**Kick-off: 100G QSFP28 direct attach cable**

Data-centre customers need a ready-made copper cable that joins two switch or server ports in one rack at 100 Gb/s, four lanes of 25 Gb/s each way. It is a commodity: price decides the order. Plan for 100,000 cables a year.

**Use**
- At least 1 m of free cable, able to run round a 45 mm radius. At most 200 g complete.
- Fitted and removed live, by hand, often at a slant between other cables. Release force at most 30 N.
- A latched plug holds against a 100 N pull on the cable.
- At most 0.2 W per end, from the host's 3.3 V. The host must be able to detect and identify the cable.
- Pair impedance 100 ohms ±10. Shielding continuous from port to port.
- 0 to 70 °C, indoors.

**The port (SFF-8661, SFF-8662, SFF-8679), lengths from the plug's stop face**
- Cage opening 18.65 x 8.8 mm; plug body 18.35 x 8.5 mm. The tip is 4.2 mm ahead; the body keeps this section until 48.2 mm behind.
- The cage's stop tab needs a recess at least 10.6 mm wide and 1.2 mm deep, in the face away from the host's board.
- Two sprung flaps in the cage's sides latch on the plug 29.6 mm behind.
- The host connector's slot is 16.6 x 1.2 mm. It takes an edge 16.4 x 1.0 mm with 38 contacts, 19 a face at 0.8 mm pitch. The edge starts 2.5 mm ahead, and its face nearer the host's board lies 2.25 mm inside the body.

**Room outside the port**
- Each plug stays within 21 mm wide and 14 mm high, so that neighbouring ports stay usable.
- No handle stands more than 80 mm out, even when pulled.

The designer's answer:

Lengths are in mm. In each plug, x runs from the middle plane, y from the tip and z up from the rear block's lowest face.

**1. What sets the loads**

The cable must hold at 100 N; I size for 125 N. That pull runs from the jacket through the shells to two latch shoulders. The handle is sized for the 30 N limit. Two plugs a cable make at least 200,000 of each plug piece a year, enough to pay for dies and moulds.

**2. Passive copper**

An amplifier at each end would draw several tenths of a watt and miss 0.2 W. Over about 1.3 m, plain copper needs none. Four lanes each way take eight shielded pairs. I choose 30 AWG in a 7.0 jacket; thicker wire would add mass and stiffness that this reach doesn't need.

Each end has a small identity memory and a bus switch, which keeps a deselected plug silent. Under 30 mA at 3.3 V is under 0.1 W.

**3. A deep base and a shallow cover**

Two equal halves would part at z 6.25, through the latch shoulders. I put the seam at z 9.1, so that the shoulders, card ledges and slider channels are all in the base. The cover closes the top.

Both are nickel-plated zinc die castings. Plated plastic would be lighter, but the shoulders carry about 54 MPa (section 4), close to what common plastics yield at. Machining 400,000 shells a year is too slow for a commodity.

The base's floor is 1.0 thick. Alone it carries the pull at 125 / (18.35 x 1.0) = 7 MPa, before bending. The cable's axis lies 4.3 above the floor's middle, so the side walls must share that bending; its stress is still to be worked out.

A tongue on the cover laps the seam by 0.75, with 0.08 between it and the base's walls. It centres the cover and breaks the straight path for leakage. Four M1.6 x 4 thread-forming screws close the plug, each with about 3.2 of thread in the zinc.

**4. Latching and letting go**

The flaps drop behind square shoulders at y 33.8. A slot for the slider's tongue leaves two lands, each 1.6 high, on either side. At rest a flap can drop 0.71 before it touches the slider's ramp. The shoulder's edge bevel takes 0.35 of that and leaves 0.36 of contact. The bearing stress is 125 / (4 x 1.6 x 0.36) = 54 MPa, if the flaps span both lands.

To release, a slider draws 20° ramps under the flaps. A stroke of 2.5 allows 2.5 x tan 20° = 0.91 of lift, more than the 0.71 needed. The alternatives lose:
- A 10° ramp needs 0.71 / tan 10° = 4.0 of travel.
- A 45° ramp, at a friction of 0.2, takes 1.5 times the flap's force instead of 0.6.

The bevel lets the lifted flap clear the shoulder even when the arm is pressed inward.

The slider is one piece of 0.3 spring-hard 301 stainless, plated with nickel and PTFE: two arms and a bridge under the rear block. Its bends have a 1.2 inside radius, four thicknesses, because hard strip cracks on tighter ones. Ears in grooves of the cover stop the arms spreading. Side guides at the rear, 0.2 from the arms, keep the slider square under a slanting pull.

**5. Two return springs**

A single spring at one side would cock the slider, and the middle is full of pairs and cable. So there are two, of 0.3 stainless wire, 1.8 across, with 22 active coils.
- Rate: 70,000 x 0.3⁴ / (8 x 1.5³ x 22) = 0.95 N/mm each.
- Compressed 1.6 at rest and 4.1 at full stroke, the pair gives 3 N and 8 N.
- At full stroke they are 8.3 long, against about 7.2 solid.

The slider's spring lugs rest on the front walls of their pockets, in line with the springs, so the arms aren't bent at rest.

**6. A handle that fits the row**

A swinging bail 15 long would sweep 15, more than the 14 mm of height. A soft loop pulled straight back sweeps nothing. It is stiff TPU, moulded over the slider's tails and keyed through eight 1.6 holes. The shear is 30 / (8 x 2.0 x 2 faces) = 0.9 MPa. Its opening is 14.2 wide round the 7.0 cable, and it bends toward a slanting pull.

**7. Holding the cable, sparing the joints**

Clamping alone would need 125 / (2 x 0.3) = 208 N of lasting squeeze on a PVC jacket that creeps. Instead a TPU collar is moulded on the jacket. Its bond carries 125 / (π x 7.0 x 5.4) = 1.1 MPa. Its 11 x 9 flange sits in a groove of both shells and bears on the rear wall at about 125 / 43 = 2.9 MPa.

The flange is taller than the 8.5 body, so the shells swell behind the port to z 12.1. The cover takes half of the pull and passes it to the base's rear bosses, which sit in its pockets with 0.08 of play.

The braid is folded back, wrapped in copper tape and squeezed by three ribs in the shells' saddles. Inside, the pairs sag with at least 0.5 of slack, so a pull doesn't reach the solder.

**8. The card**

A six-layer, 1.0 thick card makes the 16.4 wide contact edge and takes four pairs on each face. Inner planes screen one face from the other. Ground fingers are longest, supply next and signals last, for live plugging. Notches fit round posts in the base with about 0.06 of play. Two beads on the cover overlap the card by 0.05 and crush, which pins it on its ledges. So far the model shows a bare board: the 38 contacts, 19 a face at 0.8 pitch, the planes and the chips aren't drawn yet.

**Making**
- Base: hot-chamber zinc casting with a slide for each side; the tongue slots are closed above and can't be drawn upward.
- Cover: zinc in an open-and-shut die. Both have draft and cored screw holes, then copper and nickel.
- Slider: progressive die. Reliefs beside the lugs keep the bends from tearing. The plating follows the bending, which would crack it, and a bake then drives out hydrogen, which makes hard strip brittle.
- Tab: insert moulding. Collar: moulded on the jacket in a die parted along the cable.
- Springs: automatic coiler. Card: made and populated in panels.
- Label: die-cut polyester, 0.1 thick in a 0.15 recess.
- Bought: cable, screws, chips, capacitors, copper tape, resin.

**Assembly, each end**
1. Mould the tab on the slider; populate the card.
2. Strip the cable, mould the collar on, fold back and wrap the braid.
3. Solder the pairs, transmit crossed to receive; test; cover the joints with resin.
4. Grease the base's channels. Lower the slider with its bridge behind the block and push it forward.
5. Lay in card, wrap and collar; program the memory.
6. Thread the springs on the slider's tangs and let them down in front of the bosses.
7. Fit the cover, drive four screws, stick on the label.

**Check against the brief**
- Port fit: met by the shapes, open for the contacts (section 8). The body is 18.35 x 8.5, with stop, shoulder and card edge at the given places. The stop recess is 16.35 wide and 1.4 deep. The ears' play lets each arm stand 0.1 proud, making 18.55 in the 18.65 cage.
- Room outside (21 x 14): met, 18.8 wide over the tab and 12.7 high from the tab's underside to the cover's top.
- Handle (at most 80): met, 68.6 out at rest and 71.1 pulled.
- Reach (at least 1 m): met, about 1.3 m.
- Mass: about 150 g estimated; to be weighed.
- 45 mm radius: the cable is to be bought for 37; to be tested. The collar ends flush with the shell, so nothing guards the bend at the exit. This stays open: if the test strains the cable there, the collar needs a tapered sleeve behind the shell.
- Release at 30 N: to be tested, and at risk. I expect about 20 N greased, and more while the cable is pulled. A bare steel slider would take 30 to 40 N if the channels ran dry, up to 10 N too much. The grease is essential, but it can't be the only guard, so the slider's nickel and PTFE plating lowers the friction too. It also conducts, as it must: the cage's grounding springs press on the arms. Whether it keeps the force within 30 N without grease is to be tested. A pulled cable has to be slackened before the handle is drawn. The brief grants no such condition, so the buyer must be asked.
- Slanting pull: to be tested.
- 100 N hold: sized for 125 N; to be tested in real cages, since the flaps' width and stiffness vary.
- Power: under 0.1 W by the current allowance; to be measured.
- Detection and identity: to come from a grounded presence contact and the memory; to be tested in hosts, as is live plugging.
- 100 Gb/s: there are pairs for four lanes each way; loss and crosstalk at 25 Gb/s are to be worked out, then measured.
- Impedance: 92 to 108 ohms estimated; to be tested.
- Shielding: metal runs from braid to cage; leakage to be tested.
- 0 to 70 °C: to be tested, with the collar's bond loaded while hot. There is no seal against dust or water, which indoor use allows.
- Price: not costed. It decides the order, so pieces and assembly must be priced before release.

design.py (build123d, millimetres) builds the pieces and their assembly, and ends with product, the parts list, where each made piece names the folder of its shop programs. Its other words: bodies: what moves as one, the first standing still; joins: how the copies of a body hold; joints: a tree, each at 0 in the pose drawn; stops: copies that meet at the end of a range; springs: their two ends; cables: drawn only; order: each copy with the way it comes from, and how far; show: about six seconds of the product at work; stands: false if it is held, hung or bolted down; mounted: what a wall, door or bench holds; yearly: how many are made in a year; spec: the ratings, loads, sizes and flows of such a product; tools: tool points with their payload.

FILE: design.py
"""100G QSFP28 passive direct attach cable.

A plug lies on its back, label up: x across, y from its tip toward the cable, z up from its rear block's lowest face.
"""
from math import cos, radians, sin, tan

from build123d import *


# Faces that mate with the cage: QSFP module, SFF-8661
HALF = 18.35 / 2
BODY_Z, BODY_H = 2.0, 8.5
TOP_Z = BODY_Z + BODY_H
BODY_L = 52.4
STOP_Y, STOP_DEEP = 4.2, 1.4
SHOULDER_Y = STOP_Y + 29.6

# Card edge: SFF-8662
CARD_W, CARD_T, CARD_BEVEL = 16.4, 1.0, 0.3
CARD_Y, CARD_Z = STOP_Y - 2.5, TOP_Z - 2.25 - CARD_T
CARD_END = 28.6
CARD_AT = Pos(0, CARD_Y, CARD_Z + CARD_T) * Rot(Y=180)

# Shells
DRAFT, OUTER_DRAFT, EDGE_R, CORNER_R, SMALL_R = 2, 1, 0.4, 0.8, 0.3
FIT, PLAY, RUNNING, END_ROOM = 0.08, 0.1, 0.2, 0.3  # between the shells, beside what is held, beside what slides, and at ends that must not meet
SHELL_L, BLOCK_H, BLOCK_END = 68.0, 12.1, 59.5
BASE_RAMP, COVER_RAMP = 1.6, 1.0
SEAM_Z, MOUTH_Y = 9.1, 7.6
LIP_Z, FOOT_W, FOOT_L, FOOT_RAMP = 4.4, 1.0, 3.9, 0.4
REBATE_X, REBATE_END, REBATE_RAMP = 7.4, 18.4, 1.8
WINDOW, WINDOW_X, WINDOW_Y = 1.6, 6.1, 3.2
COVER_LIP_W, COVER_LIP_T, HOOD_L = 13.6, 0.65, 0.8
LABEL_W, LABEL_L, LABEL_T, LABEL_R, LABEL_Y = 14.0, 26.2, 0.1, 0.5, 30.2
RECESS_Y, RECESS_END, RECESS_DEEP = 16.8, 48.3, 0.15
CHANNEL_X, CHANNEL_Z = 7.75, 3.5
SHOULDER_BEVEL, SHOULDER_BEVEL_L = 0.35, 1.2
SLOT_X, SLOT_END = 8.2, 33.0  # the floor that backs the foot of the slider's tongue
GUIDE_Y, GUIDE_END = 63.0, 66.1
FLOOR_Z, ROOF_Z, LEDGE_Z, TAIL_Z = 3.0, 9.6, 8.3, 1.4
BAY_X, TROUGH_X, THROAT_X = 8.4, 7.1, 4.4
BULKHEAD_END, TROUGH_Y, TROUGH_END, BAY_END = 9.0, 20.6, 43.1, CARD_END + END_ROOM
POST_R, NOTCH_R, CLAMP_Y, TRACK_ROOM = 1.6, 1.65, 13.0, 0.3
LAP_Y, LAP_T, LAP_Z = 12.4, 0.75, CARD_Z + CARD_T + PLAY
BEAD_Y, BEAD_D, BEAD_L, CRUSH = 12.7, 0.5, 1.2, 0.05

# Screws: JCIS 10-70 No. 0 pan head, type 1, which form their threads in cored holes after plating
THREAD, THREAD_PITCH, HEAD_D, HEAD_H = 1.6, 0.35, 2.4, 0.5
SCREW_L, PILOT_D, PILOT_DEEP, PILOT_DRAFT = 4, 1.5, 3.9, 0.5
NOSE_X, NOSE_Y, NOSE_SEAT = 7.1, 10.6, TOP_Z - 0.65
REAR_X, REAR_Y, REAR_SEAT = 6.3, 60.0, BLOCK_H - 1.1
CLEAR_D, COUNTERBORE_D, SCALLOP_W = 1.8, 2.7, 3.6
BOSS_W, BOSS_Y, BOSS_END, BOSS_Z = 3.6, 58.0, 61.6, REAR_SEAT - 0.8
CROSS_L, CROSS_W, CROSS_TIP, CROSS_DEEP = 1.6, 0.4, 0.8, 0.8
SCREWS = [(side * x, y, seat, face) for x, y, seat, face in ((NOSE_X, NOSE_Y, NOSE_SEAT, SEAM_Z), (REAR_X, REAR_Y, REAR_SEAT, BOSS_Z)) for side in (-1, 1)]

# Release slider
SHEET, PUNCH_R, ROOT_R, STROKE = 0.3, 0.2, 0.8, 2.5
BEND_R = 4 * SHEET  # for spring-hard strip
FOLD = BEND_R + SHEET
ARM_Z, ARM_TOP, PLATE_Z, TAIL_TOP = CHANNEL_Z + RUNNING, SEAM_Z - RUNNING, 2.5, 7.9
JOG, FOOT_JOG, TAIL_JOG, INSET = 0.9, 0.5, 0.7, 0.1
RAMP_ANGLE, JOG_ANGLE = 20, 30
TIP_Y, TONGUE_H, CREST_L, ARM_Y, POCKET_END, TAIL_JOG_Y = 30.0, 2.0, 0.95, 34.9, 38.0, 66.6
ARM_MID = (ARM_Z + ARM_TOP) / 2
EAR_Y, EAR_END, EAR_TOP = 35.5, 37.4, 9.5
RIB_Y, RIB_Z, RIB_L, RIB_W, RIB_DEEP = 47.5, 5.7, 12.6, 1.2, 0.3  # no deeper than hard strip stretches
NICK_Y, NICK_END, NICK_H = 55.8, 58.5, 0.6
BRIDGE_Y, BRIDGE_END, BRIDGE_Z = BLOCK_END + PLAY, 65.9, TAIL_Z - RUNNING - SHEET  # the bridge meets the rear block only under a push on the tab
SPRING_LUG = (44.2, 47.2, 5.3)  # from y, to y, inward to x
STOP_LUG = (61.8, 64.5, 6.4)
TANG_L, TANG_W, TANG_TIP = 2.0, 0.9, 0.6
RELIEF_W, RELIEF_Z = 0.6, ARM_TOP - FOLD - PUNCH_R
TAIL_END, KEY_D = 74.2, 1.6
KEYS = [(y, z) for y in (70.1, 72.7) for z in (3.9, 6.5)]  # holes that the tab's plastic fills
# An arm's middle plane from above, as (x, y): foot, crest, ramp, latch pocket, run, tail
CREST_X = HALF - SHEET / 2
ARM_X, POCKET_X = CREST_X - INSET, CREST_X - JOG
RAMP_SLOPE, JOG_SLOPE = tan(radians(RAMP_ANGLE)), tan(radians(JOG_ANGLE))
CREST_Y = TIP_Y + FOOT_JOG / JOG_SLOPE
ARM_PATH = [(CREST_X - FOOT_JOG, TIP_Y), (CREST_X, CREST_Y), (CREST_X, CREST_Y + CREST_L), (POCKET_X, CREST_Y + CREST_L + JOG / RAMP_SLOPE),
            (POCKET_X, POCKET_END), (ARM_X, POCKET_END + (JOG - INSET) / RAMP_SLOPE), (ARM_X, TAIL_JOG_Y),
            (ARM_X - TAIL_JOG, TAIL_JOG_Y + TAIL_JOG / JOG_SLOPE), (ARM_X - TAIL_JOG, TAIL_END)]

# Return springs
SPRING_D, SPRING_WIRE, SPRING_COILS, SPRING_FREE = 1.8, 0.3, 22, 12.4
SPRING_X, SPRING_Y, SPRING_Z = SPRING_LUG[2] + SPRING_D / 2, SPRING_LUG[1], ARM_TOP - SHEET / 2
SPRING_L = BOSS_Y - SPRING_Y
TANG = [(SPRING_X + side * w / 2, y) for side, w, y in (
    (-1, TANG_W, SPRING_Y), (-1, TANG_TIP, SPRING_Y + TANG_L), (1, TANG_TIP, SPRING_Y + TANG_L), (1, TANG_W, SPRING_Y))]

# Pull tab; its curves are (y, z)
TAB_DROP, TAB_DRAFT = 0.6, 0.6
TAB_Y, TAB_END, TAB_HALF, TAB_R, TAB_EDGE = SHELL_L + RUNNING, 121.0, 9.4, 5.0, 0.6
TAB_AT = Pos(0, TAB_Y, (PLATE_Z + TAIL_TOP) / 2)  # the tab's origin, between the slider's tails
RAIL_W, PAD_Y, PAD_T = 2.3, 108.5, 1.3
CHEEK = [(TAB_Y, 10.8), (73.5, 10.0), (76.0, 7.5), (77.8, 3.2)]
TAB_HEEL = [(TAB_Y, 0.8), (74.0, 0.8), (77.0, -TAB_DROP)]
RAIL_UNDER = [(88.0, -TAB_DROP), (101.0, 1.2), (110.0, 0.4), (TAB_END, -TAB_DROP)]
RAIL_OVER = [(88.0, 3.2), (101.0, 5.0), (110.0, 4.0), (TAB_END, 2.4)]

# Cable, about 1.3 m in one and a half turns, and its anchorage
CABLE_D, CABLE_Z = 7.0, 6.8
COIL_AT, COIL_R, COIL_LOW, COIL_HIGH = (-35.5, 308.5), 96.0, CABLE_D / 2, 1.5 * CABLE_D + PLAY
COIL_ANGLES, CLIMB_FROM, CLIMB_OVER = range(0, 511, 30), 190, 115  # degrees round the coil
NEAR_LEAD = [(0.2, 110, 7.5), (4.0, 150, 7.2), (17.0, 203, 5.4), (42.5, 254, COIL_LOW + PLAY)]
FAR_LEAD = [(-131.5, 303, COIL_HIGH), (-127, 255, COIL_HIGH), (-122.5, 205, 9.4), (-126.5, 155, 7.8)]
JACKET_Y, WRAP_D, WRAP_L = 55.5, 7.4, 6.0
GRIP_H, GRIP_R, GRIP_YS = 0.2, 0.4, (56.7, 58.5, 60.3)
FLANGE_Y, FLANGE_L, FLANGE_W, FLANGE_H, FLANGE_R, NECK_D = 62.6, 3.6, 11.0, 9.0, 2.0, 8.2
JACKET_END, RUN_STEPS = [(0, JACKET_Y, CABLE_Z), (0, SHELL_L + 2, CABLE_Z)], 48
GROOVE_X, GROOVE_Y, GROOVE_END = FLANGE_W / 2 + END_ROOM, FLANGE_Y - PLAY, FLANGE_Y + FLANGE_L
PAIR_D = 1.0
PAIRS = [(-5.1, -1.9, 0.7), (-1.7, -0.9, 2.0), (1.7, 0.9, 2.0), (5.1, 1.9, 0.7)]  # x on the card; x and z in the jacket
SOLDER_Y = 25.5
SAG_Y, SAG_SPREAD, SAG_Z = 41.0, 0.6, {-1: 3.6, 1: 5.1}  # where the lower and the upper pairs are gathered and sag
RESIN_W, RESIN_Y, RESIN_END, RESIN_T = 13.4, 23.6, CARD_END + 1, 1.1

PLUGS = [Pos(0, 0, TAB_DROP), Pos(-155, 50, TAB_DROP) * Rot(Z=-16)]


def lean(height):
    return height * tan(radians(OUTER_DRAFT))


def drafted(x0, x1, y0, y1, z0, z1, r=CORNER_R, floor_r=0):
    """A round-cornered pad or pocket, at full size on z0 and narrowing toward z1."""
    with BuildPart() as pad:
        with BuildSketch(Plane.XY.offset(z0)), Locations(((x0 + x1) / 2, (y0 + y1) / 2)):
            RectangleRounded(x1 - x0, y1 - y0, r)
        extrude(amount=z1 - z0, taper=DRAFT)
        if floor_r:
            fillet(pad.edges().group_by(Axis.Z)[-1 if z1 > z0 else 0], floor_r)
    return pad.part


def pocket(half, y0, y1, z0, z1, r=CORNER_R, floor_r=0):
    """The same, centred on the plug."""
    return drafted(-half, half, y0, y1, z0, z1, r, floor_r)


def slab(outline, x0, x1):
    """A side outline of (y, z) points, from x0 to x1."""
    with BuildPart() as prism:
        with BuildSketch(Plane.YZ.offset(x0)):
            Polygon(*outline, align=None)
        extrude(amount=x1 - x0, dir=(1, 0, 0))
    return prism.part


def block(x0, x1, y0, y1, z0, z1):
    return slab([(y0, z0), (y1, z0), (y1, z1), (y0, z1)], x0, x1)


def rod(d, y0, y1, x=0, z=CABLE_Z):
    """A cylinder along y."""
    return Solid.make_cylinder(d / 2, y1 - y0, Plane((x, y0, z), z_dir=(0, 1, 0)))


def both(*shapes):
    """The shapes and their mirror images on the plug's other side."""
    return [*shapes, *(shape.mirror(Plane.YZ) for shape in shapes)]


def cored(d, x, y, z0, z1, taper=DRAFT):
    """A core pin, d across on z0 and narrowing toward z1."""
    return Solid.make_cone(d / 2, d / 2 - abs(z1 - z0) * tan(radians(taper)), abs(z1 - z0), Plane((x, y, z0), z_dir=(0, 0, z1 - z0)))


def boss(play=0):
    """The rear screw's boss; its front face is the spring's seat."""
    half = BOSS_W / 2 + play
    return drafted(REAR_X - half, REAR_X + half, BOSS_Y - play, BOSS_END + play, SEAM_Z, BOSS_Z, SMALL_R)


def spring_room():
    """The bore that base and cover form round a spring; the base's share is a U."""
    r, start = SPRING_D / 2 + PLAY, SPRING_Y - END_ROOM
    return rod(2 * r, start, BOSS_Y, SPRING_X, SPRING_Z) + block(SPRING_X - r, SPRING_X + r, start, BOSS_Y, SPRING_Z, SEAM_Z)


def gripped(d, y0, y1):
    """A length of the cable's jacket or wrap, with the grooves that the shells' ribs press into it."""
    return rod(d, y0, y1) - [Solid.make_torus(d / 2 - GRIP_H + GRIP_R, GRIP_R, Plane((0, y, CABLE_Z), z_dir=(0, 1, 0))) for y in GRIP_YS]


def cable_seats():
    """The ribbed saddle that grips braid and jacket, and the inlet round the strain relief's neck."""
    return [gripped(WRAP_D, JACKET_Y - 1, FLANGE_Y + PLAY), rod(NECK_D, FLANGE_Y + 1, SHELL_L + 1)]


def make_base():
    under_lip = BODY_Z + STOP_DEEP
    with BuildPart() as base:
        add(slab([(0, BODY_Z), (BODY_L, BODY_Z), (BODY_L + BASE_RAMP, 0), (BLOCK_END - PLAY, 0), (BLOCK_END, TAIL_Z), (SHELL_L, TAIL_Z),
                  (SHELL_L - lean(LEDGE_Z - TAIL_Z), LEDGE_Z), (BOSS_END, LEDGE_Z), (BOSS_END, SEAM_Z),
                  (MOUTH_Y + lean(SEAM_Z - LIP_Z), SEAM_Z), (MOUTH_Y, LIP_Z), (0, LIP_Z)], -HALF, HALF))
        fillet([e for e in base.edges() if abs(e.center().X) > HALF - PLAY and e.center().Z < BODY_Z + PLAY and e.center().Y < BLOCK_END - 1], EDGE_R)
        # Nose: the recess that ends in the stop face, the rebates behind the feet, two windows
        add(block(FOOT_W - HALF, HALF - FOOT_W, 0, STOP_Y, 0, under_lip), mode=Mode.SUBTRACT)
        add(both(slab([(FOOT_L - FOOT_RAMP, BODY_Z), (FOOT_L, under_lip), (REBATE_END, under_lip), (REBATE_END + REBATE_RAMP, BODY_Z)], REBATE_X, HALF)), mode=Mode.SUBTRACT)
        add(both(drafted(WINDOW_X - WINDOW / 2, WINDOW_X + WINDOW / 2, WINDOW_Y - WINDOW / 2, WINDOW_Y + WINDOW / 2, LIP_Z, under_lip, 0.2)), mode=Mode.SUBTRACT)
        # Slider channels; their front ends are the latch shoulders, slotted for the slider's tongues
        add(both(slab([(SHOULDER_Y, SEAM_Z), (SHOULDER_Y, CHANNEL_Z), (BLOCK_END - ROOT_R, CHANNEL_Z), (BLOCK_END, CHANNEL_Z - ROOT_R), (BLOCK_END, 0),
                       (SHELL_L, 0), (SHELL_L, SEAM_Z)], CHANNEL_X, HALF)), mode=Mode.SUBTRACT)
        with BuildSketch(Plane.XY.offset(ARM_MID)):
            Polygon((HALF, TIP_Y - END_ROOM), (HALF, SHOULDER_Y), (CHANNEL_X, SHOULDER_Y), (SLOT_X, SLOT_END), (SLOT_X, TIP_Y - END_ROOM), align=None)
        add(both(extrude(amount=TONGUE_H / 2 + RUNNING, both=True, mode=Mode.PRIVATE)), mode=Mode.SUBTRACT)
        # The shoulders' outer edges are bevelled, so that a lifted flap clears them even with the slider pressed in
        with BuildSketch(Plane.XY.offset(CHANNEL_Z)):
            Polygon((HALF, SHOULDER_Y - SHOULDER_BEVEL_L), (HALF, SHOULDER_Y), (HALF - SHOULDER_BEVEL, SHOULDER_Y), align=None)
        add(both(extrude(amount=SEAM_Z - CHANNEL_Z, mode=Mode.PRIVATE)), mode=Mode.SUBTRACT)
        # Side guides, which keep the slider square under a slanting pull, and the rear bosses
        add(both(block(CHANNEL_X, ARM_X - SHEET / 2 - RUNNING, GUIDE_Y, GUIDE_END, PLATE_Z, RELIEF_Z),
                 block(CHANNEL_X, REAR_X + BOSS_W / 2, BOSS_Y, BOSS_END, PLATE_Z, SEAM_Z), boss()))
        # Card bay with its ledges, and the room for parts and pairs
        add([pocket(BAY_X, MOUTH_Y - 1, BAY_END, SEAM_Z, CARD_Z, SMALL_R),
             pocket(TROUGH_X - PLAY, MOUTH_Y - 1, CLAMP_Y + 1, CARD_Z, CARD_Z - TRACK_ROOM),
             pocket(TROUGH_X - PLAY, CLAMP_Y, TROUGH_Y + 2, CARD_Z, LIP_Z, floor_r=EDGE_R),
             pocket(TROUGH_X, TROUGH_Y, TROUGH_END, SEAM_Z, FLOOR_Z, floor_r=EDGE_R),
             pocket(THROAT_X, BULKHEAD_END, JACKET_Y, SEAM_Z, FLOOR_Z, floor_r=EDGE_R)], mode=Mode.SUBTRACT)
        # Screw posts, which also hold the card by its notches
        with BuildSketch(Plane.XY.offset(CARD_Z - TRACK_ROOM)):
            with Locations(*[(side * NOSE_X, NOSE_Y) for side in (-1, 1)]):
                Circle(POST_R)
            with Locations(*[(side * (NOSE_X + POST_R / 2), NOSE_Y) for side in (-1, 1)]):
                Rectangle(POST_R, 2 * POST_R)
        extrude(amount=SEAM_Z - CARD_Z + TRACK_ROOM, taper=DRAFT)
        # Spring pockets: they open to the slider's channels, and a full wall parts them from the pairs
        # Their front walls stop the slider's lugs in line with the springs, so that the arms lie flush at rest
        add(both(drafted(SPRING_LUG[2] - RUNNING, HALF, SPRING_LUG[0] - lean(SEAM_Z - LEDGE_Z), BOSS_Y, SEAM_Z, LEDGE_Z, SMALL_R), spring_room()), mode=Mode.SUBTRACT)
        # Cable anchorage
        add([pocket(THROAT_X + FIT, JACKET_Y - 2, FLANGE_Y + 1, SEAM_Z, CABLE_Z),
             pocket(GROOVE_X, GROOVE_Y, GROOVE_END, LEDGE_Z, CABLE_Z - FLANGE_H / 2, SMALL_R),
             pocket(FLANGE_W / 2 + PLAY, FLANGE_Y + 1, SHELL_L + 1, LEDGE_Z, CABLE_Z), *cable_seats()], mode=Mode.SUBTRACT)
        add([cored(PILOT_D, x, y, face, face - PILOT_DEEP, PILOT_DRAFT) for x, y, _, face in SCREWS], mode=Mode.SUBTRACT)
    return base.part

def make_cover():
    end_y = SHELL_L - lean(BLOCK_H - SEAM_Z)
    with BuildPart() as cover:
        add(slab([(MOUTH_Y + PLAY, SEAM_Z), (SHELL_L, SEAM_Z), (end_y, BLOCK_H), (BODY_L + COVER_RAMP, BLOCK_H), (BODY_L, TOP_Z),
                  (MOUTH_Y + PLAY + lean(TOP_Z - SEAM_Z), TOP_Z)], -HALF, HALF))
        draft(cover.faces().filter_by(Axis.X), Plane.XY.offset(SEAM_Z), OUTER_DRAFT)
        fillet([e for e in cover.edges() if abs(e.center().X) > HALF - PLAY and e.center().Z > TOP_Z - PLAY and e.center().Y < end_y - PLAY], EDGE_R)
        # Nose lip and label recess
        lip_z = TOP_Z - COVER_LIP_T
        add(pocket(BAY_X, MOUTH_Y - 1, MOUTH_Y + HOOD_L, SEAM_Z, lip_z, SMALL_R), mode=Mode.SUBTRACT)
        add(pocket(COVER_LIP_W / 2, CARD_Y, MOUTH_Y + HOOD_L, lip_z, TOP_Z, SMALL_R))
        add(pocket(LABEL_W / 2 + 2 * PLAY, RECESS_Y, RECESS_END, TOP_Z, TOP_Z - RECESS_DEEP), mode=Mode.SUBTRACT)
        # A tongue laps the seam inside the base's walls from the nose posts to the braid, and centres the cover
        add([*both(drafted(TROUGH_X + RUNNING, BAY_X - FIT, LAP_Y, BAY_END - FIT, SEAM_Z, LAP_Z, SMALL_R)),
             pocket(TROUGH_X - FIT, RESIN_END + END_ROOM, TROUGH_END - FIT, SEAM_Z, LAP_Z),
             pocket(THROAT_X - FIT, TROUGH_END - 2, JACKET_Y + 1, SEAM_Z, LAP_Z)])
        # Beside each nose screw a crush bead on the tongue pinches the card on its ledge
        add(both(rod(BEAD_D, BEAD_Y, BEAD_Y + BEAD_L, (TROUGH_X + BAY_X) / 2, CARD_Z + CARD_T - CRUSH + BEAD_D / 2)))
        # The outer walls of the springs' bores, the stop for the slider's lugs, and the saddles over the cable
        add([*both(drafted(SPRING_X + SPRING_D / 2 + PLAY, CHANNEL_X + RUNNING, SPRING_Y + STROKE + END_ROOM, BOSS_Y - END_ROOM, SEAM_Z, LAP_Z, SMALL_R)),
             pocket(HALF, STOP_LUG[1] + STROKE, SHELL_L, SEAM_Z, LEDGE_Z, SMALL_R),
             pocket(THROAT_X, JACKET_Y, GROOVE_Y - PLAY, SEAM_Z, CABLE_Z + PLAY, SMALL_R),
             pocket(FLANGE_W / 2, GROOVE_END, SHELL_L, SEAM_Z, CABLE_Z + PLAY, SMALL_R)])
        # Room for the upper pairs, the strain relief, the bosses and the springs
        inside = FIT + LAP_T
        add([pocket(TROUGH_X - PLAY, LAP_Y, RESIN_END + END_ROOM, SEAM_Z, ROOF_Z, floor_r=SMALL_R),
             pocket(TROUGH_X - inside, CARD_END - 1, TROUGH_END - inside, LAP_Z, ROOF_Z, floor_r=SMALL_R),
             pocket(THROAT_X - inside, TROUGH_END - 3, JACKET_Y, LAP_Z, ROOF_Z, floor_r=SMALL_R),
             pocket(GROOVE_X, GROOVE_Y, GROOVE_END, SEAM_Z, CABLE_Z + FLANGE_H / 2, SMALL_R),
             *cable_seats(), *both(spring_room(), boss(FIT))], mode=Mode.SUBTRACT)
        # Grooves above the latch pockets gather the slider's ears and keep its arms from spreading
        ear_x, top = POCKET_X + SHEET / 2 + PLAY, EAR_TOP + RUNNING
        with BuildSketch(Plane.XZ.offset(END_ROOM - EAR_Y)):
            Polygon((CHANNEL_X - PLAY, SEAM_Z), (ear_x + RUNNING, SEAM_Z), (ear_x, SEAM_Z + END_ROOM), (ear_x, top), (CHANNEL_X, top), align=None)
        add(both(extrude(amount=EAR_END - EAR_Y + STROKE + 2 * END_ROOM, dir=(0, 1, 0), mode=Mode.PRIVATE)), mode=Mode.SUBTRACT)
        # Screw seats: counterbores at the nose, open scallops in the rear block
        add(both(cored(COUNTERBORE_D, NOSE_X, NOSE_Y, TOP_Z, NOSE_SEAT)), mode=Mode.SUBTRACT)
        with BuildSketch(Plane.XY.offset(REAR_SEAT)), Locations(*[(side * (REAR_X + SCALLOP_W / 2), REAR_Y) for side in (-1, 1)]):
            SlotCenterToCenter(SCALLOP_W, SCALLOP_W)
        extrude(amount=BLOCK_H - REAR_SEAT, taper=-DRAFT, mode=Mode.SUBTRACT)
        add([cored(CLEAR_D, x, y, seat, face) for x, y, seat, face in SCREWS], mode=Mode.SUBTRACT)
    return cover.part


def strip(plane, path, length):
    """Sheet that is bent along the path of its middle plane."""
    with BuildPart() as bent:
        with BuildSketch(plane):
            with BuildLine():
                FilletPolyline(*path, radius=BEND_R + SHEET / 2)
            trace(line_width=SHEET)
        extrude(amount=length, dir=plane.z_dir)
    return bent.part


def rib(face_x):
    """The stiffening rib's shape, sunk from a face of the arm with walls at 45 degrees."""
    with BuildPart() as dent:
        with BuildSketch(Plane.YZ.offset(face_x)), Locations((RIB_Y, RIB_Z)):
            SlotOverall(RIB_L + 2 * RIB_DEEP, RIB_W + 2 * RIB_DEEP)
        extrude(amount=-RIB_DEEP, taper=45)
    return dent.part


def make_slider():
    """Pulled back, its ramps lift the cage's flaps over the latch shoulders; the foot ahead of each crest bears the flap's force."""
    low, high = ARM_MID - TONGUE_H / 2, ARM_MID + TONGUE_H / 2
    with BuildPart() as slider:
        add(strip(Plane.XY, ARM_PATH, EAR_TOP))
        with BuildSketch(Plane.YZ) as arm:
            Polygon((TIP_Y - 1, low), (ARM_Y, low), (ARM_Y, ARM_Z), (NICK_Y, ARM_Z), (NICK_Y, ARM_Z + NICK_H), (NICK_END, ARM_Z + NICK_H), (NICK_END, ARM_Z),
                    (BRIDGE_Y, ARM_Z), (BRIDGE_Y, PLATE_Z), (TAIL_END, PLATE_Z), (TAIL_END, TAIL_TOP), (STOP_LUG[1], TAIL_TOP), (STOP_LUG[1], ARM_TOP),
                    (EAR_END, ARM_TOP), (EAR_END, EAR_TOP), (EAR_Y, EAR_TOP), (EAR_Y, ARM_TOP), (ARM_Y, ARM_TOP), (ARM_Y, high), (TIP_Y - 1, high), align=None)
            for y0, y1, _ in (SPRING_LUG, STOP_LUG):
                with Locations(((y0 + y1) / 2, ARM_TOP)):
                    Rectangle(y1 - y0 + 2 * RELIEF_W, 2 * (ARM_TOP - RELIEF_Z), mode=Mode.SUBTRACT)
            corners = arm.vertices().filter_by(lambda v: TIP_Y < v.X < TAIL_END - 1 and v.Y > PLATE_Z + PLAY)
            root, *others = corners.sort_by_distance((BRIDGE_Y, ARM_Z))
            fillet(others, PUNCH_R)
            fillet(arm.vertices().sort_by_distance(root)[0], ROOT_R)
            with Locations(*KEYS):
                Circle(KEY_D / 2, mode=Mode.SUBTRACT)
        extrude(amount=HALF + 1, mode=Mode.INTERSECT)
        add(rib(ARM_X - SHEET / 2))
        add(rib(ARM_X + SHEET / 2), mode=Mode.SUBTRACT)
        for y0, y1, x in (SPRING_LUG, STOP_LUG):
            add(strip(Plane.XZ.offset(-y1), [(ARM_X, RELIEF_Z), (ARM_X, SPRING_Z), (x, SPRING_Z)], y1 - y0))
        # The tang that the spring is threaded on
        with BuildSketch(Plane.XY.offset(ARM_TOP - SHEET)):
            Polygon(*reversed(TANG), align=None)
        extrude(amount=SHEET)
        add(strip(Plane.XZ.offset(-BRIDGE_END), [(0, BRIDGE_Z + SHEET / 2), (ARM_X, BRIDGE_Z + SHEET / 2), (ARM_X, PLATE_Z)], BRIDGE_END - BRIDGE_Y))
        mirror(about=Plane.YZ)
    return slider.part


def under_tab():
    """All that lies below the pull tab's underside."""
    with BuildPart() as under:
        with BuildSketch(Plane.YZ.offset(-40)):
            with BuildLine():
                Polyline(RAIL_UNDER[-1], (TAB_END + 30, -TAB_DROP), (TAB_END + 30, -20), (0, -20), (0, TAB_HEEL[0][1]), *TAB_HEEL[1:], RAIL_UNDER[0])
                Spline(*RAIL_UNDER, tangents=((1, 0), (1, -0.03)))
            make_face()
        extrude(amount=80, dir=(1, 0, 0))
    return under.part


def make_pull_tab(keyed=True):
    below, height = Plane.XY.offset(-2 * TAB_DROP), BLOCK_H + TAB_DROP
    with BuildPart() as opening:
        with BuildSketch(below), Locations((0, TAB_END - RAIL_W)):
            RectangleRounded(2 * (TAB_HALF - RAIL_W), TAB_END - BODY_L, TAB_R - RAIL_W, align=(Align.CENTER, Align.MAX))
        extrude(amount=height, taper=-TAB_DRAFT)
    with BuildPart() as tab:
        # The loop from above
        with BuildSketch(below) as loop:
            with Locations((0, TAB_Y)):
                Rectangle(2 * TAB_HALF, TAB_END - TAB_Y, align=(Align.CENTER, Align.MIN))
            fillet(loop.vertices().group_by(Axis.Y)[-1], TAB_R)
        extrude(amount=height, taper=TAB_DRAFT)
        add(opening.part, mode=Mode.SUBTRACT)
        # Cheeks and waved rails from the side
        with BuildSketch(Plane.YZ.offset(-TAB_HALF)) as side:
            with BuildLine():
                Polyline(RAIL_OVER[-1], (TAB_END, -2), (TAB_Y, -2), *CHEEK, RAIL_OVER[0])
                Spline(*RAIL_OVER, tangents=((1, 0), (1, -0.15)))
            make_face()
            fillet([v for v in side.vertices() if TAB_Y + 1 < v.X < CHEEK[-1][0] + 1], 1.5)
        extrude(amount=2 * TAB_HALF, dir=(1, 0, 0), mode=Mode.INTERSECT)
        crown = [f for f in tab.faces() if f.normal_at().Z > 0.2]
        fillet([e for f in crown for e in f.edges() if sum(e in g.edges() for g in crown) == 1 and e.center().Y > TAB_Y + 1], TAB_EDGE)
        # The finger pad inside the rim
        with BuildSketch(below), Locations((0, PAD_Y)):
            RectangleRounded(2 * TAB_HALF - RAIL_W, TAB_END - RAIL_W / 2 - PAD_Y, 0.5, align=(Align.CENTER, Align.MIN))
            RectangleRounded(2 * TAB_HALF - RAIL_W, 2 * (TAB_END - RAIL_W / 2 - PAD_Y), TAB_R - RAIL_W / 2, mode=Mode.INTERSECT)
        add(extrude(amount=CABLE_Z, taper=TAB_DRAFT, mode=Mode.PRIVATE) & Pos(Z=PAD_T) * under_tab())
        pad = min((f for f in tab.faces() if f.normal_at().Z > 0.9 and abs(f.center().X) < PLAY), key=lambda f: f.center().Z)
        fillet([e for e in pad.edges() if e.center().Y > PAD_Y + 1], SMALL_R)
        add(under_tab(), mode=Mode.SUBTRACT)
        if keyed:
            add(make_slider(), mode=Mode.SUBTRACT)
    return tab.part.translate(-TAB_AT.position, transform=True)


def make_spring():
    """Fitted 1.6 short of its free length: the pair presses the slider forward with 3 N, and with 8 N at full stroke."""
    with BuildPart() as spring:
        with BuildSketch():
            Circle(SPRING_D / 2)
            Circle(SPRING_D / 2 - SPRING_WIRE, mode=Mode.SUBTRACT)
        extrude(amount=SPRING_L)
    return spring.part


def make_card():
    """The bare paddle card; its origin is the middle of the leading edge."""
    with BuildPart() as card:
        with BuildSketch():
            Rectangle(CARD_W, CARD_END - CARD_Y, align=(Align.CENTER, Align.MIN))
            with Locations(*[(side * (NOSE_X + POST_R), NOSE_Y - CARD_Y) for side in (-1, 1)]):
                SlotCenterToCenter(2 * POST_R, 2 * NOTCH_R, mode=Mode.SUBTRACT)
        extrude(amount=CARD_T)
        chamfer(card.faces().sort_by(Axis.Y)[0].edges().filter_by(Axis.X), CARD_BEVEL)
    return card.part


def make_strain_relief(bored=True):
    """A flange that fills the shells' groove and a neck for their inlet; its origin is on the cable's axis."""
    with BuildPart() as collar:
        with BuildSketch(Plane.XZ):
            RectangleRounded(FLANGE_W, FLANGE_H, FLANGE_R)
        extrude(amount=-FLANGE_L)
        with BuildSketch(Plane.XZ):
            Circle(NECK_D / 2)
        extrude(amount=FLANGE_Y - SHELL_L)
        if bored:
            add(rod(CABLE_D, 0, SHELL_L - FLANGE_Y, z=0), mode=Mode.SUBTRACT)
    return collar.part


def make_shield_wrap():
    """Copper tape over the folded-back braid, wound to 7.8 and drawn as the shells squeeze it."""
    with BuildPart() as wrap:
        add(gripped(WRAP_D, JACKET_Y, JACKET_Y + WRAP_L))
        add(gripped(CABLE_D, JACKET_Y, JACKET_Y + WRAP_L), mode=Mode.SUBTRACT)
    return wrap.part


def make_label():
    with BuildPart() as label:
        with BuildSketch():
            RectangleRounded(LABEL_W, LABEL_L, LABEL_R)
        extrude(amount=LABEL_T)
    return label.part


def make_screw():
    with BuildPart() as screw:
        Cylinder(HEAD_D / 2, HEAD_H, align=(Align.CENTER, Align.CENTER, Align.MIN))
        fillet(screw.edges().sort_by(Axis.Z)[-1], SMALL_R)
        Cylinder(THREAD / 2, SCREW_L, align=(Align.CENTER, Align.CENTER, Align.MAX))
        for plane in (Plane.XZ, Plane.YZ):
            with BuildSketch(plane):
                Polygon((-CROSS_TIP / 2, HEAD_H - CROSS_DEEP), (CROSS_TIP / 2, HEAD_H - CROSS_DEEP), (CROSS_L / 2, HEAD_H), (-CROSS_L / 2, HEAD_H), align=None)
            extrude(amount=CROSS_W / 2, both=True, mode=Mode.SUBTRACT)
    return screw.part


def pair_z(way):
    """The height of a pair that lies on the card's upper (1) or lower (-1) face."""
    return CARD_Z + CARD_T / 2 + way * (CARD_T + PAIR_D - PLAY) / 2


def make_resin():
    """Epoxy over the solder joints on both faces of the card."""
    with BuildPart() as resin:
        add(block(-RESIN_W / 2, RESIN_W / 2, RESIN_Y, RESIN_END, CARD_Z - RESIN_T, CARD_Z + CARD_T + RESIN_T))
        fillet(resin.edges(), 0.5)
        add(CARD_AT * make_card(), mode=Mode.SUBTRACT)
        add([rod(PAIR_D, SOLDER_Y, RESIN_END, x, pair_z(way)) for x, _, _ in PAIRS for way in (-1, 1)], mode=Mode.SUBTRACT)
    return resin.part


if __name__ == "__main__":
    base, cover, slider, tab, spring, card = make_base(), make_cover(), make_slider(), make_pull_tab(), make_spring(), make_card()
    relief, wrap, resin, label, screw = make_strain_relief(), make_shield_wrap(), make_resin(), make_label(), make_screw()
    assembly = Compound(children=[
        *[plug * base for plug in PLUGS],  # Base shell
        *[plug * cover for plug in PLUGS],  # Cover shell
        *[plug * slider for plug in PLUGS],  # Latch slider
        *[plug * TAB_AT * tab for plug in PLUGS],  # Pull tab
        *[plug * Pos(side * SPRING_X, SPRING_Y, SPRING_Z) * Rot(X=-90) * spring for plug in PLUGS for side in (-1, 1)],  # Return spring
        *[plug * CARD_AT * card for plug in PLUGS],  # Paddle card
        *[plug * Pos(0, FLANGE_Y, CABLE_Z) * relief for plug in PLUGS],  # Strain relief
        *[plug * wrap for plug in PLUGS],  # Shield wrap
        *[plug * resin for plug in PLUGS],  # Joint resin
        *[plug * Pos(0, LABEL_Y, TOP_Z - RECESS_DEEP) * label for plug in PLUGS],  # Label
        *[plug * Pos(x, y, seat) * screw for plug in PLUGS for x, y, seat, _ in SCREWS],  # Shell screw
    ])


def spot(plug, x, y, z):
    return tuple((plug * Pos(x, y, z)).position)


def way_of(plug, x, y, z):
    return tuple(Vector(spot(plug, x, y, z)) - plug.position)


def on_coil(angle):
    climbed = sin(radians(90 * min(max((angle - CLIMB_FROM) / CLIMB_OVER, 0), 1))) ** 2
    return COIL_AT[0] + COIL_R * cos(radians(angle)), COIL_AT[1] + COIL_R * sin(radians(angle)), COIL_LOW + climbed * (COIL_HIGH - COIL_LOW)


def cable_run(near_end, far_end):
    """From points in the near plug, round the coil, to points in the far plug."""
    near, far = PLUGS
    leaves, enters = way_of(near, 0, 1, 0), way_of(far, 0, -1, 0)
    run = Spline(spot(near, *JACKET_END[-1]), *NEAR_LEAD, *map(on_coil, COIL_ANGLES), *FAR_LEAD, spot(far, *JACKET_END[-1]), tangents=(leaves, enters))
    return [*(["plugs", spot(near, *at), leaves] for at in near_end),
            *(["plugs", tuple(run @ (k / RUN_STEPS)), tuple(run % (k / RUN_STEPS))] for k in range(1, RUN_STEPS)),
            *(["plugs", spot(far, *at), enters] for at in reversed(far_end))]


def pair_end(x, jacket_x, jacket_z, way):
    """A pair's way from its solder pads into the jacket. The sag leaves it 0.5 of slack or more, so that a pull on the cable spares its joints."""
    return [(x, SOLDER_Y, pair_z(way)), (x, RESIN_END + 1, pair_z(way)), (x * SAG_SPREAD, SAG_Y, SAG_Z[way]),
            *((jacket_x, y, CABLE_Z + way * jacket_z) for y in (JACKET_Y - 1, SHELL_L))]


def plug_steps(n, plug):
    """Terminating one end of the cable, and building its plug round it."""
    up, behind = [0, 0, 1], way_of(plug, 0, 1, 0)
    return [
        {"put": [f"Base shell-{n}"], "from": up, "travel": 20},
        {"group": f"release {n}", "steps": [{"put": [f"Latch slider-{n}"]}, {"put": [f"Pull tab-{n}"], "from": behind, "travel": 15}]},
        # The channels are greased; the slider is lowered with its bridge behind the base, and pushed forward
        {"put": [f"@release {n}"], "path": [way_of(plug, 0, TAB_Y - BRIDGE_Y, 0), [0, 0, 15]]},
        {"group": f"card {n}", "steps": [{"put": [f"Paddle card-{n}"]}, {"put": [f"Joint resin-{n}"], "in_place": "poured"}]},
        # These three come on the cable's end: the strain relief moulded on, the wrap wound, the pairs soldered before the resin
        {"put": [f"@card {n}", f"Shield wrap-{n}", f"Strain relief-{n}"], "from": up, "travel": 15},
        # The memory is programmed through the open shell. Each spring is threaded on its tang, squeezed, and let down in front of the boss
        {"put": [f"Return spring-{2 * n - k}" for k in (1, 0)], "from": up, "travel": 10},
        {"put": [f"Cover shell-{n}"], "from": up, "travel": 15},
        {"put": [f"Shell screw-{4 * n - k}" for k in (3, 2, 1, 0)], "from": up, "travel": 12},
        {"put": [f"Label-{n}"], "from": up, "travel": 10},
    ]


ENDS = list(enumerate(PLUGS, 1))
product = {
    "name": "100G QSFP28 passive direct attach cable",
    "yearly": 100000,

    "pieces": {
        "Base shell": {"folder": "base_shell", "material": "zinc", "finish": "nickel"},
        "Cover shell": {"folder": "cover_shell", "material": "zinc", "finish": "nickel"},
        # The slider's nickel holds PTFE, so that it still slides if the grease runs dry
        "Latch slider": {"folder": "latch_slider", "material": "stainless spring steel 301", "finish": "nickel"},
        "Pull tab": {"folder": "pull_tab", "material": "TPU", "finish": "#17457f plastic"},
        "Return spring": {"folder": "return_spring", "material": "stainless steel 304", "finish": "stainless steel"},
        "Paddle card": {"folder": "paddle_card", "material": "FR4", "finish": "#b9a45c plastic"},
        "Strain relief": {"folder": "strain_relief", "material": "TPU", "finish": "black rubber"},
        "Label": {"folder": "label", "material": "PET", "finish": "white plastic"},
        "Shield wrap": {"bought": "copper foil tape 6 mm, wound over the folded-back braid", "material": "copper", "finish": "copper", "grams": 0.2},
        "Joint resin": {"bought": "UV-curing epoxy resin", "material": "resin", "finish": "#d9c77a plastic", "grams": 0.2},
        "Shell screw": {"bought": f"thread-forming pan head cross screw JCIS 10-70 M1.6x{SCREW_L}", "material": "case-hardening steel 16MnCr5", "finish": "nickel",
                        "threads": [{"male": True, "d": THREAD, "pitch": -THREAD_PITCH, "from": [0, 0, 0], "to": [0, 0, -SCREW_L]}]},
    },
    "bodies": {"plugs": [], **{f"slider {n}": [f"Latch slider-{n}", f"Pull tab-{n}"] for n, _ in ENDS}},
    "joins": [[f"{a}-{n}", f"{b}-{n}", how] for n, _ in ENDS for a, b, how in (
        ("Pull tab", "Latch slider", "overmould"), ("Joint resin", "Paddle card", "glue"), ("Label", "Cover shell", "glue"))],
    "joints": [{"name": f"release {n}", "type": "slide", "on": "plugs", "moves": f"slider {n}", "at": spot(plug, 0, BODY_L, ARM_MID),
                "axis": way_of(plug, 0, 1, 0), "range": [0, STROKE]} for n, plug in ENDS],
    "stops": [{"joint": f"release {n}", "at": at, "between": [f"Latch slider-{n}", f"{shell} shell-{n}"]} for n, _ in ENDS for at, shell in ((0, "Base"), (STROKE, "Cover"))],
    "springs": [{"copy": f"Return spring-{2 * n - 1 + k}", "from": [f"slider {n}", spot(plug, side * SPRING_X, SPRING_Y, SPRING_Z)],
                 "to": ["plugs", spot(plug, side * SPRING_X, SPRING_Y + SPRING_L, SPRING_Z)]} for n, plug in ENDS for k, side in enumerate((-1, 1))],
    # Bought cable: a black jacket and braid round eight shielded 30 AWG pairs. Each pair joins a transmit lane to the far card's receive lane.
    "cables": [{"d": CABLE_D, "finish": "#333333 plastic", "through": cable_run(JACKET_END, JACKET_END)},
               *({"d": PAIR_D, "finish": "#7fa8d0 plastic", "through": cable_run(pair_end(*near, way), pair_end(*far, -way))}
                 for near, far in zip(PAIRS, reversed(PAIRS)) for way in (-1, 1))],
    "order": [step for n, plug in ENDS for step in plug_steps(n, plug)],
    "show": [{"move": {f"release {n}": to}, "seconds": seconds} for n, _ in ENDS for to, seconds in ((STROKE, 1.2), (0, 0.4), (STROKE, 1), (0, 0.4))],
    "stands": False,
    "mounted": ["Base shell-1", "Base shell-2"],
    "spec": {
        "mates": [[f"Base shell-{n}", "QSFP module"] for n, _ in ENDS],
        "swap": {"pull": [0, 1, 0], "grip": "Pull tab-1", "release": "release 1", "tools": False},
        "volts": 3.3, "watts": 0.1,
        # The pull that draws a plug out, and the pull on the cable that a latched plug bears
        "loads": [{"on": "Pull tab-1", "newtons": 30, "way": [0, 1, 0]}, {"on": "Strain relief-1", "newtons": 125, "way": [0, 1, 0]}],
    },
}
